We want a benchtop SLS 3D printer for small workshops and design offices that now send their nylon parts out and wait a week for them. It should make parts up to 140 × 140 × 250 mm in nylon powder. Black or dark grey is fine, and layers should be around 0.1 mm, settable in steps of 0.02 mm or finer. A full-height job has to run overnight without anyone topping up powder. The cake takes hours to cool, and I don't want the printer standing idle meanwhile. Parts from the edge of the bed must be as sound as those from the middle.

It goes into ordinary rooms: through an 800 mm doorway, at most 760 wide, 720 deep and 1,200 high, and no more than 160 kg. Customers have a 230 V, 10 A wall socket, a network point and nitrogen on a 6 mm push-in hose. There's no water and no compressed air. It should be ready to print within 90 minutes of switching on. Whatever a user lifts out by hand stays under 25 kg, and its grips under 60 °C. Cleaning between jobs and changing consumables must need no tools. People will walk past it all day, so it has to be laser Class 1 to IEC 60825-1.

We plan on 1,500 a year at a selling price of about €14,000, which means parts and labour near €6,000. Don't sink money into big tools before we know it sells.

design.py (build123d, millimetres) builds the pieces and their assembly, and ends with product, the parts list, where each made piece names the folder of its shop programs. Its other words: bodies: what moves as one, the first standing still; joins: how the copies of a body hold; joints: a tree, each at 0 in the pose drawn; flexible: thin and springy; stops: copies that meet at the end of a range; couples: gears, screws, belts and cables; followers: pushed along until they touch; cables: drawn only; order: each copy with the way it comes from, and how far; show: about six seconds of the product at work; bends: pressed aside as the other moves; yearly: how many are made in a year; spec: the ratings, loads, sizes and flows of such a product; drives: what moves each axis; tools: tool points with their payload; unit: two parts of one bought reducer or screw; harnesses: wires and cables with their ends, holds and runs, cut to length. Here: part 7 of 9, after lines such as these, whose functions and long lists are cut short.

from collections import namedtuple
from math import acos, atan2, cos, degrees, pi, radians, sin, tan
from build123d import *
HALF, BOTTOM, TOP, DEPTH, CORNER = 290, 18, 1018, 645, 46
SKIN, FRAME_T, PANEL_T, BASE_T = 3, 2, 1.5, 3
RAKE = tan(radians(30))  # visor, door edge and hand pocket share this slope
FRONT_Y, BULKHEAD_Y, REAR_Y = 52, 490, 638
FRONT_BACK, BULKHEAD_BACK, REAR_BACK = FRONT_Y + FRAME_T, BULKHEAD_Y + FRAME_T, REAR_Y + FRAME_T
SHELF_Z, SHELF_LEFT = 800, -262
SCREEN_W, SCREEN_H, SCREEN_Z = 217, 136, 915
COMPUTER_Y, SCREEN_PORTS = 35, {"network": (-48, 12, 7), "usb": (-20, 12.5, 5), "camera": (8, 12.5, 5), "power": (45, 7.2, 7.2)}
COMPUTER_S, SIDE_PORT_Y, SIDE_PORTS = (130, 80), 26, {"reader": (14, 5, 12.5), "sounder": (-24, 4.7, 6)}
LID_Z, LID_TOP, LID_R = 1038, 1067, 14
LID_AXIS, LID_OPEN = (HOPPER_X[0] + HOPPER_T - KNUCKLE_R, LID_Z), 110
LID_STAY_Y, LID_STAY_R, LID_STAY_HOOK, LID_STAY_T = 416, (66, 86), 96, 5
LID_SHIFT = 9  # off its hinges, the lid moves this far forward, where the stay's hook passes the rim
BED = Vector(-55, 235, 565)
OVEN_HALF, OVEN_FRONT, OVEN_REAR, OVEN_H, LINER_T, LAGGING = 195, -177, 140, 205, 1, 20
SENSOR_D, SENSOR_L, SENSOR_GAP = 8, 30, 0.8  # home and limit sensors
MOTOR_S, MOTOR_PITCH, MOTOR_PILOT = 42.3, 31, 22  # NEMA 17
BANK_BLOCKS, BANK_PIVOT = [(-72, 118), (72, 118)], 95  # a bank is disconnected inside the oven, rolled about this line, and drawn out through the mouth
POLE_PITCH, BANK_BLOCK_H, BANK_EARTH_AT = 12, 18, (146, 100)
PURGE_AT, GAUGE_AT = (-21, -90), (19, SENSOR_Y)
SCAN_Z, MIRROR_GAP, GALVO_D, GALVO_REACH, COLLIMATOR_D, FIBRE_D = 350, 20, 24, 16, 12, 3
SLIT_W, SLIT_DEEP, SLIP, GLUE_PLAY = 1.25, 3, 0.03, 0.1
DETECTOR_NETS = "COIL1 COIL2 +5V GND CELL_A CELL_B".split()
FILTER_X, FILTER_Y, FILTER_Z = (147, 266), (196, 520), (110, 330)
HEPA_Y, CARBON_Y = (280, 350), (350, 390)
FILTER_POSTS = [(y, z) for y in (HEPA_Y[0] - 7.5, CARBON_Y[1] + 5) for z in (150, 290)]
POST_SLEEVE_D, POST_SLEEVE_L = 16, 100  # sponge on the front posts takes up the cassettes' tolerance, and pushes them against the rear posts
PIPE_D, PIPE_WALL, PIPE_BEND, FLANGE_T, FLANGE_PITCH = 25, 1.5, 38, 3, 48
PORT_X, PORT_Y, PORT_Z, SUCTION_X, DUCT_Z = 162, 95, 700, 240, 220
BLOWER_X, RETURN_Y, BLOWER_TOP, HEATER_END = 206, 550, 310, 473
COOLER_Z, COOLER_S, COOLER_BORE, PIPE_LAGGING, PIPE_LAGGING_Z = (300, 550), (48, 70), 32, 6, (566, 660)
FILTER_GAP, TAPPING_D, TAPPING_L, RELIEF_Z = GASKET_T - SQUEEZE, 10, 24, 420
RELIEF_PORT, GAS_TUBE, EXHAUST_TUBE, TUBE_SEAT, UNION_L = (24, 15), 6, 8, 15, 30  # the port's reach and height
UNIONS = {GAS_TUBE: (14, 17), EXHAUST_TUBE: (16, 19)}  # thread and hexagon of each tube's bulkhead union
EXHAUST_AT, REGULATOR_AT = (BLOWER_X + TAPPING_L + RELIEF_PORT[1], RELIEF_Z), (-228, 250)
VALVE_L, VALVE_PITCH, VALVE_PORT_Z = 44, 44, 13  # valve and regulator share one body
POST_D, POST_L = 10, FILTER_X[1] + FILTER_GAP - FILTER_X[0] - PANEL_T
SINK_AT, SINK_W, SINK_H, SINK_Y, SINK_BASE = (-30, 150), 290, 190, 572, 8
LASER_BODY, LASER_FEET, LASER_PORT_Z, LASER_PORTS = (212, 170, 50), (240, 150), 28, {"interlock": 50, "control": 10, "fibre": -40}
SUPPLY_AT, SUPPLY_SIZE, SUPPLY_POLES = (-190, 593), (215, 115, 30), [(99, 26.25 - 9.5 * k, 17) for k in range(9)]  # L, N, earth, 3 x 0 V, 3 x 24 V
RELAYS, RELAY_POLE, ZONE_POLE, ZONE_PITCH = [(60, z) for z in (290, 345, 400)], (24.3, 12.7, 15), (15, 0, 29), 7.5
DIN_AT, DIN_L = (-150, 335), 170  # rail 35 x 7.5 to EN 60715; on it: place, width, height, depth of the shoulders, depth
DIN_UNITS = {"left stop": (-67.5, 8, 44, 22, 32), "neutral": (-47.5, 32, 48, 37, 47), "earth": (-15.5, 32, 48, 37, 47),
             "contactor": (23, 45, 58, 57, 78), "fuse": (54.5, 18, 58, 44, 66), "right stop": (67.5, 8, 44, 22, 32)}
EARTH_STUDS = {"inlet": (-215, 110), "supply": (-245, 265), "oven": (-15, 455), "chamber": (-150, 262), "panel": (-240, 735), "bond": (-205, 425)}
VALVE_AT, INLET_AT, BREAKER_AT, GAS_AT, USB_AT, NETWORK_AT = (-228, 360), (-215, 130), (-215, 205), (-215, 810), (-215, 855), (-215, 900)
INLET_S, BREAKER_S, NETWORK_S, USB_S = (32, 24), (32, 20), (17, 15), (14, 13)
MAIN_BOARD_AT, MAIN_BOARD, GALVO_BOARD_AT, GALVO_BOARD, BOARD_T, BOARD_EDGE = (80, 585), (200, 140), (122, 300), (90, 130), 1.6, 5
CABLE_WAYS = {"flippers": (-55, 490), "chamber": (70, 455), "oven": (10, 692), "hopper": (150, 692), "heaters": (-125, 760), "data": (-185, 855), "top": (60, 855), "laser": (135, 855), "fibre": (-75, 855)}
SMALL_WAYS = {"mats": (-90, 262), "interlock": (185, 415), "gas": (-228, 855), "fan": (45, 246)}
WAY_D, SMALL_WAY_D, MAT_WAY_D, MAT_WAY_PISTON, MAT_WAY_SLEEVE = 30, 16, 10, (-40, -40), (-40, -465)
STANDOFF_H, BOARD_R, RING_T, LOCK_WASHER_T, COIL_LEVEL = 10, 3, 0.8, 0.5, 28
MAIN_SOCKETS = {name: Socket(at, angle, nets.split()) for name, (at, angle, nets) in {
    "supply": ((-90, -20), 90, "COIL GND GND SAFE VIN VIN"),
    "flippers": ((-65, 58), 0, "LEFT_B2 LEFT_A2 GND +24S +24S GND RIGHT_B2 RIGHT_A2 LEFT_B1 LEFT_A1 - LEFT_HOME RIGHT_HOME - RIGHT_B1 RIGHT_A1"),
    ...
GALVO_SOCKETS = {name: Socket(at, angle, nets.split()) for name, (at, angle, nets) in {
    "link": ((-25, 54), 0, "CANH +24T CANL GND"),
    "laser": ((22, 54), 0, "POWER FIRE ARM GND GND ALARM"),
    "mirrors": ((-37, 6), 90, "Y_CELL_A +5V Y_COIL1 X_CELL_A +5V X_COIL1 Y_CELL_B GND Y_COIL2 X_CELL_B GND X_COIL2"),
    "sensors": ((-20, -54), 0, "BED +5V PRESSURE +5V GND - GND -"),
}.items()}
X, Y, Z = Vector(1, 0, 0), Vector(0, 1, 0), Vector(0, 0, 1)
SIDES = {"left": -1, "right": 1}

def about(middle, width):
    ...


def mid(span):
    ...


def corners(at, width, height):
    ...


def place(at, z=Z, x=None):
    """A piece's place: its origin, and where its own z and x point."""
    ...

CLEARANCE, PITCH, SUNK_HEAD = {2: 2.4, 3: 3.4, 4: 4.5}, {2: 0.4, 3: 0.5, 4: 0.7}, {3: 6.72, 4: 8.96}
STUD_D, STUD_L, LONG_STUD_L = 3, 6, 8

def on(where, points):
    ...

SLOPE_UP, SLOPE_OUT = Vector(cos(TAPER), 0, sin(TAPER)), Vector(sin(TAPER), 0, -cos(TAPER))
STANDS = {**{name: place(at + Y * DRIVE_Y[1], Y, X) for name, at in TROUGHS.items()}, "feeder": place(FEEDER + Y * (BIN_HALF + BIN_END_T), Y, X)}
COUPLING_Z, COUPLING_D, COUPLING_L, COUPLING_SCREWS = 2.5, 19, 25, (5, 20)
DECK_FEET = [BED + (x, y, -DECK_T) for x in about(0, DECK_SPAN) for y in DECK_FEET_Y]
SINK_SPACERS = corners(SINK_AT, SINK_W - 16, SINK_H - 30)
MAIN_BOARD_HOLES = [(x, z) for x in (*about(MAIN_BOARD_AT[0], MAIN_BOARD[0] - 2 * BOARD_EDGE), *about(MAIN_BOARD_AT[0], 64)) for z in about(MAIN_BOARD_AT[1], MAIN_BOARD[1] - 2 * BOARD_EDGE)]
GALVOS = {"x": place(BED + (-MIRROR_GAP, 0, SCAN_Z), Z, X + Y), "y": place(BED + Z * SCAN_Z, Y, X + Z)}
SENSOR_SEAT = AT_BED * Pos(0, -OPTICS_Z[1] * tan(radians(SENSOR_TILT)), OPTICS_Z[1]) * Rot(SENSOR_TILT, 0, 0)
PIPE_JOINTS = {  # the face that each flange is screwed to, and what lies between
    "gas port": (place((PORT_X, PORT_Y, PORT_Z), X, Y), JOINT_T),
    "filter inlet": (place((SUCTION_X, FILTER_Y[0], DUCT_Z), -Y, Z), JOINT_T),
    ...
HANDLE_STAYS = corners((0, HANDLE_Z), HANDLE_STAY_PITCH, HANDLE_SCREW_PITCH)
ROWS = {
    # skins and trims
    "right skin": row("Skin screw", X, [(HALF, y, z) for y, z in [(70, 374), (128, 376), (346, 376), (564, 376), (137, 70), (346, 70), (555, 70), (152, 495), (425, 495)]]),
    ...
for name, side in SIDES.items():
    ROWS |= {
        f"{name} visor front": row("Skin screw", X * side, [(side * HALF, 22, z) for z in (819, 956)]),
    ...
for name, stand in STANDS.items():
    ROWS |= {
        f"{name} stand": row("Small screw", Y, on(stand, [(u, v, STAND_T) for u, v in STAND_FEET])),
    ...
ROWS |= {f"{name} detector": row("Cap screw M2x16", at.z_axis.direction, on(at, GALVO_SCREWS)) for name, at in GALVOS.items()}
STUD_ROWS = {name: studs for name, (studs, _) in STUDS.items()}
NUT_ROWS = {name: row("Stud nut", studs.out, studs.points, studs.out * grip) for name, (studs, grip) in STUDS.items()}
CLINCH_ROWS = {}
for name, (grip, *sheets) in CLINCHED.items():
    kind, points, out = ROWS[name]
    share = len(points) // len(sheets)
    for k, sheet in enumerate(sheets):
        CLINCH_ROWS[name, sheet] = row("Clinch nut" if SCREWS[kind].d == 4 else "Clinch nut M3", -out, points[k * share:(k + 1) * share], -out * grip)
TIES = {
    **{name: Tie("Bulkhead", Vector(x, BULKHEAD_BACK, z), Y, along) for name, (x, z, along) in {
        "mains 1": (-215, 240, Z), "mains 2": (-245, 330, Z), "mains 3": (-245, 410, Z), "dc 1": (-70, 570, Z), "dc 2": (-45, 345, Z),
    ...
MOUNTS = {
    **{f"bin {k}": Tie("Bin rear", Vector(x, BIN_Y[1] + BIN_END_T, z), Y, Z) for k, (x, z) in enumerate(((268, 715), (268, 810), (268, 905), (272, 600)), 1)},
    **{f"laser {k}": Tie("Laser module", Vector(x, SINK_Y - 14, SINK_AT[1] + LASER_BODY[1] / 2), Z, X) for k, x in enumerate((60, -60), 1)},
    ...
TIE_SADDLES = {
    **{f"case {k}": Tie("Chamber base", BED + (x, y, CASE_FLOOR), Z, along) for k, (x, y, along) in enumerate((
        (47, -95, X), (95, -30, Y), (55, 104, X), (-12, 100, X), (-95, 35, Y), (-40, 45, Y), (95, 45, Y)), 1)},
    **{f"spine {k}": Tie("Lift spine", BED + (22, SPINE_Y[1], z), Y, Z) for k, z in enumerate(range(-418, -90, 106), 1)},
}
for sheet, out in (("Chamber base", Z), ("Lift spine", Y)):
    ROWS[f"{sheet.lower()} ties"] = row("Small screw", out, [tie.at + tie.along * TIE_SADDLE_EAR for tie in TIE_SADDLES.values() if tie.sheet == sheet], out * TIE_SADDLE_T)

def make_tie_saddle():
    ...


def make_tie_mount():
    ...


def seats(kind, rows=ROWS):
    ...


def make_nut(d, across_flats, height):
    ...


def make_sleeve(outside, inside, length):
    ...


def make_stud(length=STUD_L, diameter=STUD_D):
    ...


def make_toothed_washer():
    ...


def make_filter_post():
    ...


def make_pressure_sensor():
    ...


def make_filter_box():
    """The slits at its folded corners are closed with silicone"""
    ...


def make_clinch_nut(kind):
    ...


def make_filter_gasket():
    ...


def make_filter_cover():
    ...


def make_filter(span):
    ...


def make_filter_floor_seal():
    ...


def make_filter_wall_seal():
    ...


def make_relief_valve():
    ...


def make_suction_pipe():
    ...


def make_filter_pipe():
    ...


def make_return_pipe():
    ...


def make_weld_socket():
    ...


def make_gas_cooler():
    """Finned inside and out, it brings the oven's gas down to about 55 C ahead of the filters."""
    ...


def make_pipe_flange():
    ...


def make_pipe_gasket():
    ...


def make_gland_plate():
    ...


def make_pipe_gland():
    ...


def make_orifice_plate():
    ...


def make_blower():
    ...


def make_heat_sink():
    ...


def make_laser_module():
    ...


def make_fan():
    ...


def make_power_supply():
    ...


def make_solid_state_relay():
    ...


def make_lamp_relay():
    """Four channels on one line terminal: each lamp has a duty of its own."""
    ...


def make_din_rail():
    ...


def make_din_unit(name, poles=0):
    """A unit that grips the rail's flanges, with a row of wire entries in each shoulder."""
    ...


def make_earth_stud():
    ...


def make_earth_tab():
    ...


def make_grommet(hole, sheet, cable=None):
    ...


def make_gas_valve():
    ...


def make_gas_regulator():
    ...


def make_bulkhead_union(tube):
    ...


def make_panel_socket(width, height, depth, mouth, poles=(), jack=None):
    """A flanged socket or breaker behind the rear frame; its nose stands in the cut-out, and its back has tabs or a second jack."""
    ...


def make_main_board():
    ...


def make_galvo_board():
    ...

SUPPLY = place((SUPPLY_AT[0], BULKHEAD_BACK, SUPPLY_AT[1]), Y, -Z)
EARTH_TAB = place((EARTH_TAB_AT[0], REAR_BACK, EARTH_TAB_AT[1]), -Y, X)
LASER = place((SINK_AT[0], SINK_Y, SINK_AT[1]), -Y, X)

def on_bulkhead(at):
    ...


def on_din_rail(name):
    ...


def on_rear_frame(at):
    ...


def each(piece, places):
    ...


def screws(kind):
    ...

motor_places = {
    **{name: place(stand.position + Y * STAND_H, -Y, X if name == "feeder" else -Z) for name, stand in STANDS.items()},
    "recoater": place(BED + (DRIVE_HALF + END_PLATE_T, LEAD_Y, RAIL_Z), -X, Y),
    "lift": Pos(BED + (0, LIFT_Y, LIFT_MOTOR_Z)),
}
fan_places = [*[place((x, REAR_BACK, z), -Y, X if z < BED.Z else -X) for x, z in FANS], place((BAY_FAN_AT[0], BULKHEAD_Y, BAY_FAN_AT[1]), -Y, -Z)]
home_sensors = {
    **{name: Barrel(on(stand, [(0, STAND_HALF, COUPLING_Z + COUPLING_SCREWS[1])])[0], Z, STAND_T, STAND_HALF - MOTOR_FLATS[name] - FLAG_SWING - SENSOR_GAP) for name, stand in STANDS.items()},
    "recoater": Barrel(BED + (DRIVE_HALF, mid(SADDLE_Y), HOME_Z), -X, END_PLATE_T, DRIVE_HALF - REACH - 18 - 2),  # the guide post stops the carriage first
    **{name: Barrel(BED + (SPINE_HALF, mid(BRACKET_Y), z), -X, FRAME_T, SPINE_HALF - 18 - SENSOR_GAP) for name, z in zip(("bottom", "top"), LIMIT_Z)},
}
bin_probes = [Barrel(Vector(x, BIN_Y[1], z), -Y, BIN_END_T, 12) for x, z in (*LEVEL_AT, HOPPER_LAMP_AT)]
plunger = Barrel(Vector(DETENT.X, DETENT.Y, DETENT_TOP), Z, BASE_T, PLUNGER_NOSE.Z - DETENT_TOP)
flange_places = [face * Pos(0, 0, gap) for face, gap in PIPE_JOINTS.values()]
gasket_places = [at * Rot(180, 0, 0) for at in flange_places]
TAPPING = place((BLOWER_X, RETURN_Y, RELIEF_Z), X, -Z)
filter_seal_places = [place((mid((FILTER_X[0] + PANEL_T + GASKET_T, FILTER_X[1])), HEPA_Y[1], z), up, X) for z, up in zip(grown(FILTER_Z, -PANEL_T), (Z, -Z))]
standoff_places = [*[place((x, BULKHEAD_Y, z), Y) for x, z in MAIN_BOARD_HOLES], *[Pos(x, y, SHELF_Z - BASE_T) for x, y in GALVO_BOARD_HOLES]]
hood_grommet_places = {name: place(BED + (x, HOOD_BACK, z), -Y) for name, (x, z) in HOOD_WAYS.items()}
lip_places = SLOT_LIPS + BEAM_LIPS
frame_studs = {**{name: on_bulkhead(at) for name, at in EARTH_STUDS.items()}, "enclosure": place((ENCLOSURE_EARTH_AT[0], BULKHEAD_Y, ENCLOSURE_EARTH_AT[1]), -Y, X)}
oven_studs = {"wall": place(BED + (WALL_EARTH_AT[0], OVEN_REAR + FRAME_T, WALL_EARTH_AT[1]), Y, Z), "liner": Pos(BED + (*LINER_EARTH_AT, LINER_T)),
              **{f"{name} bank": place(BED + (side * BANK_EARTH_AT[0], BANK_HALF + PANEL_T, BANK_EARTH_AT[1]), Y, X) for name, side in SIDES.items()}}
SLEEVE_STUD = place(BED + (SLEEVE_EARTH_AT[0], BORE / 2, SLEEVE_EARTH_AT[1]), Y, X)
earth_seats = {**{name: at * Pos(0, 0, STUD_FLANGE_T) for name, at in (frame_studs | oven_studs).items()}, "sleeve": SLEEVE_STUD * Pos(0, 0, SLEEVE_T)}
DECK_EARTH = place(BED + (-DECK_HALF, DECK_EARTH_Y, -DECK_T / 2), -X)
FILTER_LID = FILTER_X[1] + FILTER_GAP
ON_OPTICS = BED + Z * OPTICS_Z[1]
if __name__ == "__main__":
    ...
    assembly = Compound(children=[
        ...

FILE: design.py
        Pos(ON_OPTICS + GAUGE_AT) * make_pressure_sensor(),  # Pressure sensor-1

        Location() * make_filter_box(),  # Filter box-1
        *each(make_filter_post(), [place((FILTER_X[0] + PANEL_T, *at), X) for at in FILTER_POSTS]),  # Filter post
        *each(make_sleeve(POST_SLEEVE_D, POST_D + GLUE_PLAY, POST_SLEEVE_L), [place((FILTER_X[0] + PANEL_T, *at), X) for at in FILTER_POSTS[:2]]),  # Post sleeve
        Pos(FILTER_LID, 0, 0) * make_filter_gasket(),  # Filter gasket-1
        Pos(FILTER_LID, 0, 0) * make_filter_cover(),  # Filter cover-1
        Location() * make_filter(HEPA_Y),  # HEPA filter-1
        Location() * make_filter(CARBON_Y),  # Carbon filter-1
        TAPPING * make_weld_socket(),  # Weld socket-1
        TAPPING * Pos(0, 0, TAPPING_L) * make_relief_valve(),  # Relief valve-1
        place((FILTER_X[0] + PANEL_T, HEPA_Y[1], mid(FILTER_Z)), X, Z) * make_filter_floor_seal(),  # Filter floor seal-1
        *each(make_filter_wall_seal(), filter_seal_places),  # Filter wall seal
        Location() * make_suction_pipe(),  # Suction pipe-1
        Location() * make_return_pipe(),  # Return pipe-1
        Location() * make_filter_pipe(),  # Filter pipe-1
        Pos(SUCTION_X, PORT_Y, 0) * make_gas_cooler(),  # Gas cooler-1
        Pos(SUCTION_X, PORT_Y, PIPE_LAGGING_Z[0]) * make_sleeve(PIPE_D + 2 * PIPE_LAGGING, PIPE_D + GLUE_PLAY, PIPE_LAGGING_Z[1] - PIPE_LAGGING_Z[0]),  # Pipe lagging-1
        *each(make_pipe_flange(), flange_places[:4]),  # Pipe flange
        *each(make_pipe_gasket(), gasket_places[:4]),  # Pipe gasket
        *each(make_gland_plate(), flange_places[4:]),  # Gland plate
        *each(make_pipe_gland(), gasket_places[4:]),  # Pipe gland
        PIPE_JOINTS["heater inlet"][0] * make_orifice_plate(),  # Orifice plate-1
        Pos(BLOWER_X, FILTER_Y[1], DUCT_Z) * make_blower(),  # Blower-1

        Pos(*VALVE_AT, SHELF_Z) * make_gas_valve(),  # Gas valve-1
        Pos(*REGULATOR_AT, SHELF_Z) * make_gas_regulator(),  # Gas regulator-1
        on_rear_frame(GAS_AT) * Pos(0, 0, FRAME_T) * make_bulkhead_union(GAS_TUBE),  # Gas inlet-1
        on_rear_frame(GAS_AT) * Rot(180, 0, 0) * make_nut(*UNIONS[GAS_TUBE], 4),  # Gas inlet nut-1
        on_rear_frame(EXHAUST_AT) * Pos(0, 0, FRAME_T) * make_bulkhead_union(EXHAUST_TUBE),  # Exhaust union-1
        on_rear_frame(EXHAUST_AT) * Rot(180, 0, 0) * make_nut(*UNIONS[EXHAUST_TUBE], 4),  # Exhaust union nut-1
        Pos(SINK_AT[0], SINK_Y, SINK_AT[1]) * make_heat_sink(),  # Heat sink-1
        *each(make_nut(4, 7, SINK_Y - BULKHEAD_BACK), map(on_bulkhead, SINK_SPACERS)),  # Sink spacer
        LASER * make_laser_module(),  # Laser module-1
        *each(make_fan(), fan_places),  # Fan
        SUPPLY * make_power_supply(),  # Power supply-1
        on_bulkhead(RELAYS[0]) * make_lamp_relay(),  # Lamp relay-1
        *each(make_solid_state_relay(), map(on_bulkhead, RELAYS[1:])),  # Solid state relay
        on_bulkhead(DIN_AT) * make_din_rail(),  # DIN rail-1
        *each(make_din_unit("left stop"), map(on_din_rail, ("left stop", "right stop"))),  # End clamp
        *each(make_din_unit("neutral", 6), map(on_din_rail, ("neutral", "earth"))),  # Distribution block
        on_din_rail("contactor") * make_din_unit("contactor", 3),  # Contactor-1
        on_din_rail("fuse") * make_din_unit("fuse", 2),  # Fuse holder-1
        *each(make_earth_stud(), frame_studs.values()),  # Earth stud
        *each(make_earth_stud(), oven_studs.values()),  # Oven earth stud
        SLEEVE_STUD * make_stud(10, 4),  # Sleeve earth stud-1
        *each(make_toothed_washer(), [at * Pos(0, 0, RING_T) for at in (*earth_seats.values(), DECK_EARTH)]),  # Earth washer
        *each(make_nut(4, 7, 3.2), [at * Pos(0, 0, RING_T + LOCK_WASHER_T) for at in earth_seats.values()]),  # Earth nut
        EARTH_TAB * make_earth_tab(),  # Earth tab-1
        *each(make_grommet(WAY_D, FRAME_T), map(on_bulkhead, CABLE_WAYS.values())),  # Grommet
        *each(make_grommet(SMALL_WAY_D, FRAME_T), [*map(on_bulkhead, SMALL_WAYS.values()), hood_grommet_places["mirrors"]]),  # Small grommet
        hood_grommet_places["fibre"] * make_grommet(SMALL_WAY_D, FRAME_T, FIBRE_D),  # Fibre grommet-1
        on_rear_frame(INLET_AT) * make_panel_socket(*INLET_S, 28, 18, [(-6, -6), (6, -6), (0, 6)]),  # Mains inlet-1
        on_rear_frame(BREAKER_AT) * make_panel_socket(*BREAKER_S, 42, 1, [(x, 0) for x in range(-12, 13, 8)]),  # Breaker-1
        on_rear_frame(NETWORK_AT) * make_panel_socket(*NETWORK_S, 30, 14, jack=SCREEN_PORTS["network"][1:]),  # Network socket-1
        on_rear_frame(USB_AT) * make_panel_socket(*USB_S, 30, 10, jack=SCREEN_PORTS["usb"][1:]),  # USB socket-1
        on_bulkhead(MAIN_BOARD_AT) * Pos(0, 0, STANDOFF_H - FRAME_T) * make_main_board(),  # Main board-1
        Pos(*GALVO_BOARD_AT, SHELF_Z - BASE_T + STANDOFF_H) * make_galvo_board(),  # Galvo board-1
        *each(make_sleeve(4.2, 3, STANDOFF_H), standoff_places),  # Board standoff
        *each(make_tie_mount(), [place(tie.at, tie.out, tie.along) for tie in MOUNTS.values()]),  # Tie mount
        *each(make_tie_saddle(), [place(tie.at, tie.out, tie.along) for tie in TIE_SADDLES.values()]),  # Tie saddle

        *each(make_stud(), seats("Aluminium stud", STUD_ROWS)),  # Aluminium stud
        *each(make_stud(LONG_STUD_L), seats("Long clinch stud", STUD_ROWS)),  # Long clinch stud
        *each(make_stud(), seats("Clinch stud", STUD_ROWS)),  # Clinch stud
        *each(make_nut(3, 5.5, 2.4), seats("Stud nut", NUT_ROWS)),  # Stud nut
        *each(make_clinch_nut("Clinch nut"), seats("Clinch nut", CLINCH_ROWS)),  # Clinch nut
        *each(make_clinch_nut("Clinch nut M3"), seats("Clinch nut M3", CLINCH_ROWS)),  # Clinch nut M3
        *screws("Skin screw"),  # Skin screw
        *screws("Hinge screw"),  # Hinge screw
        *screws("Hopper screw"),  # Hopper screw
        *screws("Apron screw"),  # Apron screw
        *screws("Plate screw"),  # Plate screw
        *screws("Piston screw"),  # Piston screw
        *screws("Long plate screw"),  # Long plate screw
        *screws("Panel screw"),  # Panel screw
        *screws("Long panel screw"),  # Long panel screw
        *screws("Short panel screw"),  # Short panel screw
        *screws("Small screw"),  # Small screw
        *screws("Cap screw M2x16"),  # Cap screw M2x16
        *screws("Cap screw M3x8"),  # Cap screw M3x8
        *screws("Cap screw M3x12"),  # Cap screw M3x12
        *screws("Cap screw M3x20"),  # Cap screw M3x20
        *screws("Cap screw M3x25"),  # Cap screw M3x25
        *screws("Cap screw M4x8"),  # Cap screw M4x8
        *screws("Cap screw M4x12"),  # Cap screw M4x12
        *screws("Cap screw M4x16"),  # Cap screw M4x16
        *screws("Cap screw M4x30"),  # Cap screw M4x30
        *screws("Set screw"),  # Set screw
        *screws("Long set screw"),  # Long set screw
    ])

# ---------------------------------------------------------------- product

STEEL, STAINLESS, FIBRE = "steel DC01", "stainless steel 304", "ceramic fibre board"
SPONGE = "foam"  # soft silicone sponge for 200 C, 12 kPa at a third, in the sliding lips 30; the other foams are polyurethane, 2 to 3 kPa
SHEET_ALU, PLATE_ALU, EXTRUDED_ALU = "aluminium 5052-H32", "aluminium 6061-T6", "aluminium 6063-T6"
SILVER, GREY, SLATE, BLACK, WHITE = "#a4a5a7 paint", "#3d3b3c paint", "#44454a paint", "#1b1b1d paint", "#ece8de plastic"
RED_SILICONE = "#9a3b26 plastic"
FEEDER_MOTOR = "NEMA 17 stepper motor with planetary gearbox 20:1, D shaft 8, 5 N m, 24 V 1.7 A"
FLIPPER_MOTOR = "NEMA stepper motor 17, 42 x 40, D shaft 5, 0.42 N m"
RECOATER_MOTOR = "lead screw stepper motor 17 x 48, Tr8 x 8, 440 long"
LIFT_MOTOR = "lead screw stepper motor 17 x 48, Tr8 x 2, 420 long"
RAIL_NAME = "profile rail and carriage miniature 15, long, 420 long, 6.37 kN"
LATCH_NAME = "turn-button latch 12 with detent, stainless"
OLDHAM_NAME = "Oldham coupling 19 x 25, bores 5 and 8, stainless hubs, bored PEEK disc, 1.6 N m, offset to 1.2"
LOCK_PATCH = " with high-temperature nylon patch"  # for 200 C; short screws stretch too little to keep their preload
PLUNGER_NAME = "sprung detent screw M8 x 16 with ball 4.5, steel, 15 to 30 N"


def made(material, finish=None):
    return {"material": material, "finish": finish or material}


def bought(name, material, finish, grams, threads=()):
    return {"bought": name, "material": material, "finish": finish, "grams": grams, **({"threads": threads} if threads else {})}


def with_folders(pieces):
    return {name: entry if "bought" in entry else {"folder": name.lower().replace(" ", "_"), **entry} for name, entry in pieces.items()}


def tapped(d, mouths, depth, pitch=None):
    return [{"male": False, "d": d, "pitch": pitch or PITCH[d], "from": list(p), "to": list(Vector(p) + depth)} for p in mouths]


def male(d, pitch, start, end):
    return [{"male": True, "d": d, "pitch": pitch, "from": [0, 0, start], "to": [0, 0, end]}]


def standoff(length):
    return bought(f"hexagon standoff M4 x {length:g}, stainless", STAINLESS, "stainless steel", round(length / 4), tapped(4, [(0, 0, 0)], Z * length))


def grommet(material, hole, sheet):
    return {**bought(f"open cable grommet, hole {hole}, sheet {sheet}", material, "black rubber", hole / 10), "flexible": True}


MOTOR_THREADS = tapped(3, [(*at, 0) for at in corners((0, 0), MOTOR_PITCH, MOTOR_PITCH)], Z * -4.5)
COUPLING_THREADS = tapped(4, [(9.5, 0, z) for z in COUPLING_SCREWS], X * -7.5)
EARTH_COPIES = dict(zip(earth_seats, [f"{piece}-{k + 1}" for piece, count in (("Earth stud", len(frame_studs)), ("Oven earth stud", len(oven_studs)), ("Sleeve earth stud", 1)) for k in range(count)]))
SOCKET_THREADS = tapped(3, [(x, 0, 0) for x in about(0, 42)], Z * -6)


def n(piece, *numbers):
    return [f"{piece}-{k}" for k in numbers]


def every(piece, places):
    return n(piece, *range(1, len(places) + 1))


def one(*pieces):
    """Copies by name; a bare name means the first copy."""
    return [piece if piece[0] == "@" or piece.rpartition("-")[2].isdigit() else f"{piece}-1" for piece in pieces]


def copies(*names, rows=ROWS):
    """The copies that stand in these rows of fasteners."""
    count, found = {}, {}
    for name, r in rows.items():
        first = count.get(r.kind, 0)
        count[r.kind] = first + len(r.points)
        found[name] = n(r.kind, *range(first + 1, count[r.kind] + 1))
    return [copy for name in names for copy in found[name]]


def studs(name):
    return copies(name, rows=STUD_ROWS)


def nuts(name):
    return copies(name, rows=NUT_ROWS)


def joined(how, base, *others):
    return [[other, *one(base), how] for other in one(*others)]


def hinge(name, on_body, at, axis, span=None, **more):
    return {"name": name, "type": "hinge", "on": on_body, "moves": name, "at": list(at), "axis": list(axis), **({"range": span} if span else {}), **more}


def slide(name, on_body, at, axis, span, **more):
    return {**hinge(name, on_body, at, axis, span, **more), "type": "slide"}


def drive(joint, case, output, rated, peak, speed):
    return {"joint": joint, "by": one(case, output), "rated": rated, "peak": peak, "speed": speed, "brake": False}


def first(*names):
    return {"put": one(*names)}


def put(way, travel, *names):
    return {"put": one(*names), "from": list(way), "travel": travel}


def lead(path, *names):
    return {"put": one(*names), "path": [list(move) for move in path]}


def fasten(*names, rows=ROWS):
    return [put(rows[name].out, 20, *copies(name, rows=rows)) for name in names]


def rail_steps(name, carriage, shift, free):
    """Screws down the half of a rail that lies free, then the other with the carriage pushed along."""
    screws = copies(name)
    return [put(ROWS[name].out, 20, *screws[free]), {**put(ROWS[name].out, 20, *[s for s in screws if s not in screws[free]]), "aside": {carriage: list(shift)}}]


def group(name, *steps):
    return {"group": name, "steps": list(steps)}


def clinched(*sheets):
    return copies(*[key for key in CLINCH_ROWS if key[1] in sheets], rows=CLINCH_ROWS)


def clinch(sheet, *onward):
    """Presses a sheet's nuts in; onward: their way out of a channel."""
    ways = {}
    for key, r in CLINCH_ROWS.items():
        if key[1] == sheet:
            ways.setdefault(tuple(r.out), []).append(key)
    return [lead([Vector(out) * (10 if onward else 40), *onward], *copies(*keys, rows=CLINCH_ROWS)) for out, keys in ways.items()]


def with_nuts(sheet, way, travel, *onward):
    """A sheet gets its nuts, and is then fitted."""
    return [group(f"nutted {sheet.lower()}", first(sheet), *clinch(sheet, *onward)), put(way, travel, f"@nutted {sheet.lower()}")]


def barrel_steps(barrel, copy, nut, k, *more):
    """The rear nut is run on first; the barrel passes through its wall, and the front nut locks it."""
    return [group(copy, first(copy, *more), put(barrel.way, 30, f"{nut}-{2 * k}")), put(-barrel.way, 25, f"@{copy}"), put(barrel.way, barrel.reach + 2, f"{nut}-{2 * k - 1}")]


def sensor_steps(name):
    k = list(home_sensors).index(name) + 1
    return barrel_steps(home_sensors[name], f"Home sensor-{k}", "Panel nut M8", k)


def trough_steps(name, k):
    front, rear = 2 * k - 1, 2 * k
    return [
        group(f"{name} trough",
              first(f"Flipper shaft-{k}"), put(-Z, 40, f"Flipper paddle-{k}"), put(-Y, 30, f"Shaft seal-{front}"), put(Y, 90, f"Shaft seal-{rear}"),
              put(-Y, 40, f"Trough end-{front}"), put(Y, 100, f"Trough end-{rear}"), put(-Y, 30, f"Bush-{front}"), put(Y, 90, f"Bush-{rear}"),
              put(-Z, 60, f"Trough-{k}"), *fasten(f"{name} trough +", f"{name} trough -")),
        put(-Z, 60, f"@{name} trough"), *fasten(f"{name} trough"),
    ]


def motor_steps(name, coupling, *motor):
    return [
        group(f"{name} drive", first(f"Motor stand-{list(STANDS).index(name) + 1}"), *sensor_steps(name), put(Y, 40, *motor), *fasten(f"{name} motor"), put(-Y, 40, *coupling)),
        put(Y, 60, f"@{name} drive"), *fasten(f"{name} stand", f"{name} coupling", f"{name} flag"),
    ]


def earth_steps(*names):
    return [put(earth_seats[name].z_axis.direction, 20, f"{piece}-{list(earth_seats).index(name) + 1}") for piece in ("Earth washer", "Earth nut") for name in names]


def deck_foot_steps(k):
    """A screw takes its washers, sleeve and spring with it: on the left through the frame's opening, on the right down past the deck."""
    onward = [Y * (DECK_FEET[0].Y - DECK_FEET[k - 1].Y), -X * 160] if k <= 2 else [X * 40, Z * 560]
    stack = [put(Z, 40, copy) for copy in (f"Plain washer-{k}", f"Deck sleeve-{k}", f"Deck spring-{k}", f"Deck washer-{k + 6}")]
    return [group(f"deck foot {k}", first(copies("deck feet")[k - 1]), *stack), lead([move for move in (-Z * 35, *onward) if move.length], f"@deck foot {k}")]


def lip_group(k):
    out = lip_places[k - 1].x_axis.direction
    return group(f"lip {k}", first(f"Lip carrier-{k}"), put(out, 20, f"Lip spring-{k}"), put(-out, 20, LIP_SPONGES[k - 1]), put(-out, 20, LIP_FACINGS[k - 1]))


def bank_group(name, k):
    return group(f"{name} bank",
                 first(f"Lamp housing-{k}"), put(-Y, 20, f"Lamp end plate-{2 * k - 1}"), put(Y, 260, f"Lamp reflector-{k}"), put(Y, 260, f"Lamp mask-{k}"),
                 *with_nuts(f"Lamp end plate-{2 * k}", Y, 20), put(Y, 20, EARTH_COPIES[f"{name} bank"]), *earth_steps(f"{name} bank"),
                 put(Y, 280, *n("Quartz lamp", 2 * k - 1, 2 * k)), *fasten(f"{name} lamps"))


def bank_steps(name, k):
    """A bank and its nuts go in through the oven's mouth, as they do when a lamp is changed."""
    side = SIDES[name]
    roll = {"at": list(BED + (side * BANK_PIVOT, 0, OVEN_H)), "axis": list(Y * side), "angle": 90}
    return [bank_group(name, k), {**lead([-Z * 70, -Y * 340], f"@{name} bank"), "turn": roll},
            lead([-Z * 20, -X * side * 75, -Z * 70, -Y * 300], *nuts("banks")[3 * k - 3:3 * k])]


def galvo_joins(k):
    """Magnet, mirror, vane, coil and front bearing are bonded; the rear bearing slides in the bell."""
    pair = 2 * k - 1, 2 * k
    return [
        *joined("glue", f"Galvo shaft-{k}", f"Galvo magnet-{k}", f"Galvo mirror-{k}", f"Detector vane-{k}"), *joined("press", f"Galvo shaft-{k}", *n("Bearing inner ring", *pair)),
        *joined("glue", f"Galvo housing-{k}", f"Galvo coil-{k}", f"Bearing outer ring-{pair[0]}"), *joined("press", f"Galvo end bell-{k}", f"Vane stop pin-{k}"),
        *joined("glue", f"Galvo end bell-{k}", f"Lead bush-{k}"),
    ]


def galvo_group(name, k):
    way = GALVOS[name].z_axis.direction
    front, rear = ((f"Bearing inner ring-{number}", f"Bearing outer ring-{number}") for number in (2 * k - 1, 2 * k))
    return group(f"{name} galvo",
                 first(f"Galvo housing-{k}"), put(way, 45, *front), put(way, 45, f"Galvo coil-{k}"),
                 group(f"{name} armature", first(f"Galvo shaft-{k}"), put(way, 45, f"Galvo magnet-{k}"), put(way, 20, *rear)), put(way, 70, f"@{name} armature"),
                 put(way, 20, f"Wave washer-{k}"),
                 group(f"{name} bell", first(f"Galvo end bell-{k}"), put(way, 20, f"Vane stop pin-{k}", f"Lead bush-{k}")), put(way, 20, f"@{name} bell"),
                 put(way, 20, f"Detector vane-{k}"), put(way, 20, f"Detector board-{k}"), *fasten(f"{name} detector"), put(-way, 20, f"Galvo mirror-{k}"))


def mounts(sheet):
    return [f"Tie mount-{k}" for k, tie in enumerate(MOUNTS.values(), 1) if tie.sheet == sheet]


def saddles(sheet):
    return [f"Tie saddle-{k}" for k, tie in enumerate(TIE_SADDLES.values(), 1) if tie.sheet == sheet]


def hinge_pair(k):
    return f"Hinge fixed leaf-{k}", f"Hinge moving leaf-{k}"


LIP_SPONGES, LIP_FACINGS = (n(f"Slot seal{part}", 1, 2) + n(f"Beam seal{part}", 1, 2) for part in ("", " facing"))
DOOR = [*one("Door band", "Door face", "Door grip", "Door liner", "Door pan", "Door gasket", "Door magnet", "Interlock tongue", "Door stiffener", "Door stile"),
        *n("Nut plate", 1, 2, 3, 4), *n("Door hinge door half", 1, 2), *copies("door liner", "door stile", "door grip", "hinge to door", "magnet", "tongue"),
        *clinched("Door face", "Door liner", "Door stiffener", "Door stile")]
MAIN_STANDOFFS, GALVO_STANDOFFS = every("Board standoff", MAIN_BOARD_HOLES), every("Board standoff", standoff_places)[len(MAIN_BOARD_HOLES):]

FRAME_STEPS = [
    group("frame",
          first("Base plate"), put(Z, 20, *n("Foot rail", 1, 2)), put(Z, 40, *n("Foot nut", 1, 2, 3, 4)),
          put(Z, 40, "Left bay wall"), *with_nuts("Right bay wall", Z, 40), *with_nuts("Bulkhead", Z, 560),
          *with_nuts("Front frame", -Y, 40), put(X, 160, "Cable pocket"),
          group("left frame", first("Left frame"), *clinch("Left frame", X * 40), put(X, 40, *n("Hinge doubler", 1, 2))), put(-X, 60, "@left frame"),
          *with_nuts("Right frame", X, 60, -X * 40), *with_nuts("Rear frame", Y, 40),
          put(-Y, 20, *MAIN_STANDOFFS), put(-Y, 20, EARTH_COPIES["enclosure"]), put(Y, 20, *every("Earth stud", EARTH_STUDS)), put(-Z, 20, *n("Foot lock nut", 1, 2, 3, 4)), put(-Z, 40, *n("Foot", 1, 2, 3, 4))),
    first("@frame"),
    put(Z, 1050, *every("Guide shim", ROWS["guides"].points)), put(Z, 1050, *n("Chamber guide", 1, 2)), put(Z, 1050, "Chamber stop", *n("Glide strip", 1, 2)), *fasten("guides", "chamber stop"),
    put(-Y, 460, "Fan-4"), *fasten("bay fan"), lead([-X * 60, -Y * 120], "Cord clamp", "Edge guard"), *fasten("cord clamp"),
    *earth_steps("enclosure"), lead([X * 5, Z * 480], *mounts("Left frame")),
    group("detent", first("Detent bracket"), *barrel_steps(plunger, "Ball plunger body-1", "Plunger nut", 1, "Ball plunger ball")),
    put(Z, 1050, "@detent"), *fasten("detent"),
    lead([Y * 5, Z * 750], "Interlock switch"), put(Y, 160, "Power supply"), *fasten("interlock", "supply"), lead([-Y * 10, X * 80, Y * 80], "Mains inlet", "Breaker"), *fasten("mains sockets"),
    group("filter box", first("Filter box"), *clinch("Filter box", X * 50), put(X, 130, *n("Filter post", 1, 2, 3, 4)),
          put(X, 130, "Filter floor seal", *n("Post sleeve", 1, 2)), put(X, 130, *n("Filter wall seal", 1, 2))),
    put(X, 200, "@filter box"), *fasten("filter box"), lead([Y * 10, -X * 20, Y * 150], "Blower"), *fasten("blower"),
]

ENCLOSURE_STEPS = [
    group("deck",
          first("Deck"), put(-Z, 20, *n("Trough gasket", 1, 2, 3, 4), *n("Deck pin", 1, 2)), put(-X, 20, f"Earth washer-{len(earth_seats) + 1}"), *fasten("deck earth"),
          *trough_steps("left", 1), *trough_steps("right", 2),
          group("drive plate", first("Drive plate"), put(Y, 20, *n("Datum pin", 1, 2))), put(Y, 40, *n("Drive pin", 1, 2), *n("Drive spacer", 1, 2, 3, 4)),
          put(Y, 40, "@drive plate"), *fasten("drive plate"), put(Z, 130, *n("Wall spacer", 1, 3)), put(Z, 40, *n("Wall spacer", 2, 4)), *fasten("wall spacers"),
          put(-Y, 360, "Rear insulation"),
          group("rear wall", first("Oven rear wall"), put(Y, 20, *n("Lip rib", 1, 2), EARTH_COPIES["wall"]), put(-Y, 20, "Nozzle baffle"), *clinch("Oven rear wall"), *earth_steps("wall"),
                lead([-Y * 8, -X * 260], "Nozzle grommet-1"), put(-Y, 20, "Roller rack", "Nozzle grommet-2", *n("Ceramic terminal block", 1, 2)), *fasten("rack", "bank blocks"),
                put(Y, 20, *n("Seal strip", 3, 4)), put(X, 20, "Lip stop-2"), *fasten("beam strips", "right lip stop")),
          put(-Y, 360, "@rear wall"), *fasten("rear wall"),
          put(Y, 40, "Rail-1", "Rail block-1"), *rail_steps("recoater rail", "Rail block-1", X * 220, slice(5, None)),
          group("roller",
                first("Recoater roller"), put(-Y, 30, "Bush-5"), put(Y, 60, "Bush-6"), put(-Y, 30, "Roller cheek-1"), put(Y, 60, "Roller cheek-2"),
                put(Y, 30, "Roller pinion"), *fasten("pinion"), put(Z, 20, *n("Roller shim", 1, 2)), put(Z, 20, "Recoater beam"), *fasten("cheeks"),
                group("shoe", first("Guide shoe"), lead([-Z * 7, X * 20], "Shoe pad"), put(Z, 20, "Roller shim-3")), put(-Z, 40, "@shoe"), *fasten("shoe")),
          put(-Y, 400, "@roller"), group("saddle", first("Recoater saddle"), put(-Y, 20, *n("Datum pin", 5, 6))), put(Z, 220, "@saddle"), *fasten("saddle", "beam"),
          put(-Y, 60, "Recoater cap"), put(X, 440, *n("Powder fence", 1, 2)), *fasten("nose", "fences"),
          put(Z, 60, *n("Guide post", 1, 2)), *fasten("posts"), put(X, 440, "Guide rod"), *fasten("guide rod"),
          group("recoater drive", first("Recoater motor plate"), *sensor_steps("recoater"), put(X, 460, "Recoater motor", "Recoater screw", "Recoater nut"), *fasten("recoater motor")),
          put(X, 480, "@recoater drive"), *fasten("right end plate", "recoater nut"),
          put(-X, 30, "Recoater bearing plate"), *fasten("left end plate"), put(-X, 30, "Bush-9"),
          *[step for k, name in enumerate(SIDES, 1) for step in motor_steps(name, [f"Flipper coupling{part}-{k}" for part in ("", " disc", " hub")], *(f"Flipper motor{part}-{k}" for part in ("", " stator", " leads", " shaft")))],
          group("heater", first("Air heater"), put(-X, 20, "Heater duct"), put(-X, 100, "Duct lagging"), put(-X, 40, "Circulator")),
          put(Y, 20, *n("Heater washer", 1, 2, 3, 4, 5)), put(Y, 120, "Thermal cut-out-1", *n("Ceramic bush", 1, 2)), put(Y, 120, "@heater"), *fasten("air heater", "circulator", "cut-out")),
    put(Z, 500, *n("Deck washer", *range(1, 7))), put(Z, 560, "@deck"),
    *[step for k in (1, 2, 3, 4) for step in deck_foot_steps(k)],
    group("oven",
          first("Oven liner"), *clinch("Oven liner"), *with_nuts("Liner front", -Y, 20), put(X, 40, "Gas port"), put(Z, 20, *studs("banks")),
          lead([Z * 5, -X * 30], EARTH_COPIES["liner"]), *earth_steps("liner"),
          put(Z, 20, "Window collar"), *fasten("collar"), put(Z, 40, "Collar gasket", "Collar insulation"),
          lead([-X * 10, -Z * 80], "Inlet flap"), lead([-X * 10, -Z * 80], "Inlet strip"), *fasten("inlet strip"),
          put(-Z, 220, "Tray block"),
          group("tray",
                first("Cassette tray"), put(-Z, 20, *studs("tray")), put(Z, 20, *hinge_pair(7)), *fasten("tray", rows=NUT_ROWS),
                put(Z, 20, "Cassette frame"), put(Z, 20, "Cassette laser pane", "Cassette camera pane"), put(Z, 20, "Cassette gasket")),
          put(-Z, 220, "@tray"), *fasten("tray hinge"), put(-Z, 230, "Thumb screw-1"),
          put(-Y, 20, "Oven front plate"), *fasten("oven front"), *bank_steps("left", 1), *bank_steps("right", 2)),
    put(Z, 540, "@oven"), put(Z, 480, *copies("deck")[:4]), lead([Z * 20, X * 20, Z * 460], *copies("deck")[4:]),
    put(Z, 480, "Liner seal"), put(Z, 480, "Left insulation"), lead([X * 25, Z * 480], "Right insulation"), put(Z, 280, "Top insulation"),
    lip_group(3), put(-X, 450, "@lip 3"), lip_group(4), put(-X, 450, "@lip 4"), put(-X, 40, "Lip stop-1"), *fasten("left lip stop"),  # as they are renewed, through the left frame
    group("oven door", first("Oven door rail"), put(Z, 20, "Glazing bar"), group("pane", first("Oven door glass"), put(-Z, 20, "Glazing channel")), put(Z, 20, "@pane"), *fasten("glazing"),
          put(-Y, 20, "Oven door knob"), put(-Y, 20, *hinge_pair(5)), put(-Y, 20, *hinge_pair(6)), *fasten("flap rail")),
    put(-Y, 80, *n("Hinge block", 1, 2), *n("Oven door buffer", 1, 2), "Oven door seal"), put(-Y, 80, "Latch housing", "Latch button"), lead([Y * 10, -Z * 60, -Y * 80], "Latch nut"),
    lead([-Z * 7, -Y * 80], "@oven door"), *fasten("flap hinges"),
]

SERVICE_STEPS = [
    group("filter pipe", first("Filter pipe"), put(Y, 20, "Pipe flange-2"), put(Y, 20, "Pipe gasket-2"), put(Z, 20, "Pipe flange-4"), put(Z, 20, "Pipe gasket-4")),
    group("suction pipe", first("Suction pipe"), put(-X, 20, "Pipe flange-1"), put(-X, 20, "Pipe gasket-1"), put(-Z, 120, "Pipe lagging")),
    group("cooler", first("Gas cooler"), put(-Z, 20, "@filter pipe"), put(Z, 20, "Pipe gland-1"), put(Z, 20, "Gland plate-1"), *fasten("cooler outlet", "cooler inlet"), put(Z, 20, "@suction pipe")),
    put(Z, 860, "@cooler"), *fasten("gas port", "filter inlet"),
    put(Y, 200, "Orifice plate"), put(Y, 200, "Pipe gland-2"), put(Y, 200, "Gland plate-2"), *fasten("heater inlet"),
    group("return pipe", first("Return pipe"), put(-Z, 20, "Pipe flange-3"), put(-Z, 20, "Pipe gasket-3"), put(X, 20, "Weld socket"), put(X, 20, "Relief valve")),
    lead([Y * 40, -X * 40, Y * 160], "@return pipe"), lead([Z * 70, Y * 120], *copies("blower outlet")),
    lead([Y * 30, X * 40], "Hatch catch"), *fasten("hatch latch"),
    put(X, 160, "HEPA filter"), put(X, 160, "Carbon filter"), put(X, 40, "Filter gasket"), put(X, 40, "Filter cover"), put(X, 50, *n("Thumb screw", 2, 3, 4, 5)),
    group("shelf", first("Optics shelf"), put(-Z, 20, *GALVO_STANDOFFS), put(Z, 60, "Galvo board", "Gas valve", "Gas regulator"), *fasten("galvo board", "valve")),
    put(Z, 240, "@shelf"), *fasten("shelf front", "shelf rear"), put(Z, 200, "Card reader"), *fasten("card reader"),
    group("optics",
          first("Optics plate"), put(Z, 20, "Laser window"), put(Z, 20, "Galvo column"), *fasten("galvo column"), put(Z, 40, "Galvo block"), *fasten("galvo block"),
          galvo_group("x", 1), put(Z, 60, "@x galvo"), galvo_group("y", 2), put(Y, 220, "@y galvo"), *fasten("x galvo", "y galvo"),
          put(Z, 40, "Sensor wedge", "Lens shroud"), put(SENSOR_SEAT.z_axis.direction, 40, "Infrared sensor"), put(Z, 40, "Purge fitting", "Pressure sensor"), put(Z, 60, "Camera"), *fasten("camera"),
          group("hood back", first("Optics hood back"), put(-Y, 20, "Hood gasket", f"Small grommet-{len(SMALL_WAYS) + 1}")),
          put(Z, 200, "@hood back"), *fasten("hood back")),
    put(Z, 260, "@optics"), *fasten("optics plate"),
    put(Y, 20, *every("Grommet", CABLE_WAYS), *every("Small grommet", SMALL_WAYS)),
    put(Y, 160, *n("Sink spacer", 1, 2, 3, 4)), *fasten("sink spacers"),
    group("laser", first("Heat sink"), put(-Y, 20, "Laser module"), *fasten("laser"), put(Z, 20, *mounts("Laser module"))),
    put(Y, 160, "@laser"), *fasten("sink"),
    group("din rail", first("DIN rail"), *[put(X, DIN_L, unit) for unit in ("End clamp-1", *n("Distribution block", 1, 2), "Contactor", "Fuse holder", "End clamp-2")]),
    put(Y, 160, "@din rail"), put(Y, 160, "Main board", "Lamp relay", *n("Solid state relay", 1, 2)), *fasten("din rail", "main board", "relays"),
    lead([-Y * 10, X * 80, Y * 80], "Network socket", "USB socket"), *fasten("data sockets"),
    put(Y, 50, "Gas inlet", "Exhaust union"), lead([-Y * 40, X * 80, Y * 80], "Gas inlet nut"), lead([-Y * 40, -X * 80, Y * 80], "Exhaust union nut"),
    *earth_steps(*EARTH_STUDS),
    put(Y, 400, "Collimator"), *fasten("collimator"), put(-Y, 20, "Fibre grommet"),  # the collimator hangs on the laser's fibre, and is threaded through before the split grommet goes on
    group("hood", first("Optics hood"), put(-X, 20, "Optics hood end-1"), put(X, 20, "Optics hood end-2")),
    lead([-Y * 2, Z * 220], "@hood"), *fasten("optics hood"),
    *with_nuts("Roof beam", Z, 40, -Z * 40), *fasten("roof front", "roof rear"),
]

SKIN_STEPS = [
    group("bin",
          first("Bin bowl"), put(-Y, 20, "Bin front"), *with_nuts("Bin wall", Y, 220, -X * 60), put(Y, 20, "Bin rear"), put(Y, 20, *mounts("Bin rear")), put(-X, 20, "Spout flange"), put(-X, 20, "Spout gasket"),
          group("rotor", first("Feeder rotor"), put(-Y, 20, "Rotor cap-1"), put(Y, 20, "Rotor cap-2"), put(-Y, 20, "Feeder seal-1"), put(Y, 20, "Feeder seal-2")),
          lead([SLOPE_UP * 120, Z * 380], "@rotor"), put(Y, 240, "Feeder shaft"), put(-Y, 20, "Bush-7"), put(Y, 30, "Bush-8"),
          *motor_steps("feeder", ["Feeder coupling"], "Feeder motor", "Feeder motor shaft"), put(X, 20, *mounts("Feeder motor")),
          *[step for k, copy in enumerate(one(*n("Level sensor", 1, 2), "Hopper lamp"), 1) for step in barrel_steps(bin_probes[k - 1], copy, "Panel nut M12", k)]),
    put(X, 200, "@bin"), put(Z, 380, "Bin baffle"), *fasten("bin"),
    put(-Y, 20, "Left trim", "Right trim"), *fasten("left trim", "right trim", "right trim inner"), put(-Y, 20, "Strike plate"),
    group("door",
          first("Door face"), *clinch("Door face", Y * 50),
          group("door stile", first("Door stile"), *clinch("Door stile", -X * 60), put(-Y, 20, *n("Nut plate", 1, 2, 3, 4))), put(Y, 50, "@door stile"),
          *with_nuts("Door stiffener", Y, 50, -X * 30), put(Y, 60, "Door band"), put(X + Z * 0.2, 140, "Door grip"), *fasten("door grip"),
          group("door liner", first("Door liner"), *clinch("Door liner"), put(-Y, 20, "Door pan")),
          put(Y, 50, "@door liner"), *fasten("door liner", "door stile"), put(Y, 20, "Door gasket", "Door magnet", "Interlock tongue"), *fasten("magnet", "tongue"),
          *[put(Y, 40, f"Door hinge frame half-{k}", f"Door hinge door half-{k}") for k in (1, 2)],
          {**fasten("hinge to door")[0], "aside": {f"Door hinge frame half-{k}": [-30, 0, 0] for k in (1, 2)}}),
    put(-Y, 100, "@door"), {**fasten("hinge to frame")[0], "aside": dict.fromkeys(DOOR, [-2 * HALF - 10, -100, 0])},
    put(-X, 100, "Left skin"), *fasten("left skin"),
    group("right skin",
          first("Right skin"), put(X, 20, "Hatch"), put(-X, 80, *studs("skin"), *studs("hatch")), put(-X, 80, *hinge_pair(1)), put(-X, 80, *hinge_pair(2)),
          *fasten("skin", "hatch", rows=NUT_ROWS), put(-X, 80, "Hatch keeper")),
    put(X, 180, "@right skin"), *fasten("right skin"), put(X, 140, "Hand pocket"),
    put(Z, 300, "Top cover"), *fasten("top left", "top"),

    group("visor",
          first("Fascia carrier"), *clinch("Fascia carrier", Y * 60), put(-Y, 20, *studs("screen")), put(Y, 60, "Touchscreen"), *fasten("screen", rows=NUT_ROWS),
          put(Y, 60, *mounts("Fascia carrier")), put(Y, 60, "Sounder"), put(-Y, 20, "Fascia tape"), put(-Y, 20, "Fascia"),
          put(Z, 290, "Visor band"), *fasten("left visor front", "right visor front")),
    put(Z * RAKE - Y, 190, "@visor"), *fasten("left visor rear", "right visor rear"),
    group("hopper cover",
          first("Hopper rim"), put(-X, 20, *studs("rim")), put(-Y, 20, "Hopper front"), put(Y, 20, "Hopper rear"), put(X, 120, *n("Hopper lug", 1, 2, 3, 4, 5, 6)),
          group("lid", first("Hopper lid"), put(-X, 20, *studs("lid")), put(-Y, 20, "Lid end-1"), put(Y, 20, "Lid end-2"), put(-Z, 40, "Lid stay", "Lid ledge"), put(-Z, 120, "Lid seal")),
          {**lead([-Y * LID_SHIFT, Z * 100], "@lid"), "turn": {"at": [LID_AXIS[0], LID_STAY_Y, LID_Z], "axis": list(-Y), "angle": LID_OPEN - 5}},
          *[lead([X * 40, -Z * 16.5, X * 220], *names) for names in (hinge_pair(3), hinge_pair(4), nuts("rim"), nuts("lid"))]),
    put(X, 260, "@hopper cover"), lead([Z * 24, X * 240], *copies("hopper rim")), group("hopper side", first("Hopper side"), put(Z, 40, *n("Finger cheek", 1, 2))),
    put(X, 120, "@hopper side"), *fasten("hopper side", "hopper slope", "apron"), put(-Y, 150, "Window gasket"),
    put(-Y, 150, "Sight window"),
    group("rear panel", first("Rear panel"), put(Y, 20, *studs("panel earth")), put(-Y, 20, "Earth tab"), *fasten("panel earth", rows=NUT_ROWS),
          put(-Y, 20, *n("Fan", 1, 2, 3)), *fasten("fans")),
    put(Y, 80, "@rear panel"), *fasten("rear panel", "rear panel ends"),
    put(Y, 40, *n("Bench bracket", 1, 2)), *fasten("bench brackets"),
    group("cake lid", first("Cake lid"), put(Z, 20, "Cake lid pad"), put(Z, 40, "Cake lid knob"), *fasten("cake lid")), put(Z, 100, "@cake lid"),
]

CHAMBER_STEPS = [
    group("chamber",
          first("Chamber sleeve"), lead([-Y * 20, -Z * 50], "Sleeve earth stud"), *earth_steps("sleeve"), put(Y, 20, "Silicone grommet-2", *n("Lip pin", 1, 2)),
          group("piston",
                first("Piston base"), put(-Z, 20, "Lift arm", "Silicone grommet-1"), put(Z, 20, "Piston seal"), put(Z, 20, *n("Piston spacer", 1, 2, 3, 4)),
                group("piston head", first("Piston head"), put(-Z, 20, "Piston heater")), put(Z, 20, "@piston head"), *fasten("piston")),
          put(Z, 160, "@piston"), lip_group(1), put(Y, 50, "@lip 1"), lip_group(2), put(Y, 50, "@lip 2"), put(Y, 50, *n("Seal strip", 1, 2)), *fasten("seal strips"),
          put(Y, 40, *n("Slot wall heater", 1, 2)), put(Y, 40, *n("Slot wall insulation", 1, 2)),
          group("chamber base", first("Chamber base"), put(Z, 20, *saddles("Chamber base"), *n("Sleeve pin", 1, 2)), *fasten("chamber earth", "chamber base ties")),
          put(-Z, 20, "@chamber base"),
          group("lift",
                first("Lift spine"), put(Y, 20, *saddles("Lift spine")), *fasten("lift spine ties"),
                put(-Y, 20, *n("Datum pin", 3, 4), *n("Stop pin", 1, 2)), put(-Y, 20, "Rail-2", "Rail block-2"), *rail_steps("lift rail", "Rail block-2", -Z * 220, slice(5)),
                group("lift drive",
                      first("Lift motor plate"), put(-Z, 440, "Lift motor", "Lift screw", "Lift nut"), *fasten("lift motor"), put(Z, 150, "Lift bracket"), *fasten("lift nut")),
                put(-Y, 40, "@lift drive"), *fasten("lift motor plate", "lift bracket"),
                *[group(f"{name} limit", first(f"Limit plate-{k}"), *sensor_steps(name)) for k, name in enumerate(("bottom", "top"), 1)],
                put(X, 40, "@bottom limit"), put(X, 40, "@top limit"), *fasten("limit plates")),
          put(Y, 130, "@lift"), *fasten("spine foot", "lift arm"),
          group("chamber top", first("Chamber top"), put(-Z, 20, "Bush-10"), put(Z, 20, *n("Skid", 1, 2))),
          put(Z, 30, "@chamber top"), *fasten("spine top"), put(Z, 20, *n("Rim washer", 1, 2, 3, 4)), put(Z, 20, "Chamber rim"), *fasten("sleeve", "chamber rim"), put(Z, 20, "Chamber seal"),
          *[put(out, 40, f"{piece}-{k}") for piece in ("Wall heater", "Chamber insulation") for k, out in enumerate((-X, -Y, X), 1)],
          group("front shell",
                first("Chamber front shell"), put(Y, 260, "Chamber socket"), *fasten("chamber socket"), put(-Y, 20, *n("Handle washer", 1, 2, 3, 4)), put(-Y, 20, *every("Handle stay", HANDLE_STAYS)),
                *fasten("stays inside"), *with_nuts("Chamber handle", -Y, 240), put(Y, 30, *n("Handle washer", 5, 6, 7, 8)), *fasten("stays outside", "left handle", "right handle"),
                *[put(out, 20, f"Handle pad-{k}") for k, out in enumerate((-X, -Y, X), 1)]),
          put(-Y, 260, "@front shell"),
          group("rear shell", first("Chamber rear shell"), *with_nuts("Seam strap-1", X - Y * 4, 160), *with_nuts("Seam strap-2", -X - Y * 4, 160), *fasten("left seam", "right seam")),
          put(Y, 230, "@rear shell"), *fasten("left seam foot", "right seam foot"),
          *fasten("case front", "case rear", "left case front", "right case front", "left case rear", "right case rear")),
    put(-Y, 440, "@chamber"),
]


# ---------------------------------------------------------------- wiring

TIE_POINTS = TIES | MOUNTS | TIE_SADDLES
MAINS, HOT_MAINS, LAMP_LEAD, MAT_LEAD, EARTH_LEAD = "1.5 mm2", "1.5 mm2 PTFE", "1 mm2 PTFE", "0.5 mm2 silicone", "0.75 mm2 PTFE"
CORD, CORD_CORE = "3x0.75 H05RN-F rubber cable", "0.75 mm2"
COLOURS = {"PE": "green-yellow", "L": "brown", "N": "blue", "GND": "black", "A1": "black", "A2": "green", "B1": "red", "B2": "blue", "CANH": "yellow", "CANL": "green"}


def wire_end(copy, by, at, out, nets="", across=None, pitch=None, **more):
    """Where wires end on a unit; nets are in the order of its pins."""
    return {"on": one(copy)[0], "by": by, "at": list(at), "out": list(out), "nets": nets.split(), **({"row": list(across)} if across else {}), **({"pitch": pitch} if pitch else {}), **more}


def board_end(name):
    board, sockets = ("Main board-1", MAIN_SOCKETS) if name in MAIN_SOCKETS else ("Galvo board-1", GALVO_SOCKETS)
    return {"board": board, "ref": f"J{list(sockets).index(name) + 1}", "nets": sockets[name].nets, "keyed": "by the number of poles; plugs of one size can't reach each other's socket"}


def detector_end(k, prefix):
    """On the galvo board, each axis's own nets carry a prefix."""
    return {"board": f"Detector board-{k}", "ref": "J1", "nets": [net if net in ("+5V", "GND") else prefix + net for net in DETECTOR_NETS], "prefix": prefix, "keyed": "by length"}


def earth_end(name, out, net="PE"):
    return wire_end(EARTH_COPIES[name], "ring M4", earth_seats[name].position, out, net, earth_seats[name].z_axis.direction)


def din_end(copy, name, out, nets, level=None):
    _, width, height, shoulder, _ = DIN_UNITS[name]
    return wire_end(copy, "ferrule", on_din_rail(name).position + Y * (level or shoulder - 12) + out * height / 2, out, nets, X, width / len(nets.split()))


def screw_terminals(copy, spots, out, nets):
    return wire_end(copy, "fork", (spots[0] + spots[-1]) / 2, out, nets, Y, pins={str(k): list(at) for k, at in enumerate(spots, 1)})


def relay_end(k, out, nets):
    x, y, z = RELAY_POLE
    return screw_terminals(f"Solid state relay-{k - 1}", on(on_bulkhead(RELAYS[k - 1]), [(out.X * x, y, z), (out.X * x, -y, z)]), out, nets)


def lamp_relay_end(out, nets):
    reach, _, level = ZONE_POLE
    return wire_end("Lamp relay", "ferrule", on(on_bulkhead(RELAYS[0]), [(out.X * reach, 0, level)])[0], out, nets, Z, ZONE_PITCH)


def supply_end(poles, nets):
    return screw_terminals("Power supply", on(SUPPLY, SUPPLY_POLES[poles]), -Z, nets)


def fan_end(k):
    at = fan_places[k - 1]
    return wire_end(f"Fan-{k}", "spade 2.8", on(at, [(0, 62, 18)])[0], at.y_axis.direction, "+24F FANS", at.x_axis.direction, 8)


def motor_end(copy, name, length, out, reach=MOTOR_S / 2):
    at = motor_places[name]
    return wire_end(copy, "lead", on(at, [(0, 0, 5.4 - length)])[0] + out * reach, out, " ".join(f"{name.upper()}_{pole}" for pole in ("A1", "A2", "B1", "B2")), out.cross(at.z_axis.direction))


def barrel_end(copy, barrel, nets, length=SENSOR_L):
    return wire_end(copy, "lead", barrel.seat + barrel.way * (barrel.reach - length - 3), -barrel.way, nets)


def sensor_end(name, net):
    return barrel_end(f"Home sensor-{list(home_sensors).index(name) + 1}", home_sensors[name], f"+24S {net} GND")


def bank_end(k, out):
    x, z = BANK_BLOCKS[k - 1]
    return wire_end(f"Ceramic terminal block-{k}", "screw", BED + (x, OVEN_REAR - 6, z) + out * BANK_BLOCK_H / 2, out, f"ZONE{2 * k - 1}_L N PE ZONE{2 * k}_L", X if x < 0 else -X, POLE_PITCH)


def laser_end(name, by, nets="", proud=0):
    return wire_end("Laser module", by, on(LASER, [(LASER_BODY[0] / 2 + proud, LASER_PORTS[name], LASER_PORT_Z)])[0], X, nets, Z)


def screen_end(name, by, nets=""):
    return wire_end("Touchscreen", by, (SCREEN_PORTS[name][0], COMPUTER_Y, SCREEN_Z), Y, nets, X)


def side_port_end(name, by, nets=""):
    return wire_end("Touchscreen", by, (COMPUTER_S[0] / 2, SIDE_PORT_Y, SCREEN_Z + SIDE_PORTS[name][0]), X, nets, Z)


def gas_end(copy, at, out):
    return wire_end(copy, "fitting", Vector(*at, SHELF_Z + VALVE_PORT_Z) + out * VALVE_L / 2, out)


def union_end(copy, at, pushed_in=0):
    return wire_end(copy, "fitting", behind(at, UNION_L - FRAME_T - pushed_in), -Y)


def behind(at, depth):
    return Vector(at[0], REAR_Y - depth, at[1])


def wall_way(name, y=0):
    """A point on the axis of one of the bulkhead's grommets."""
    x, z = (CABLE_WAYS | SMALL_WAYS)[name]
    return Vector(x, BULKHEAD_Y + FRAME_T / 2 + y, z)
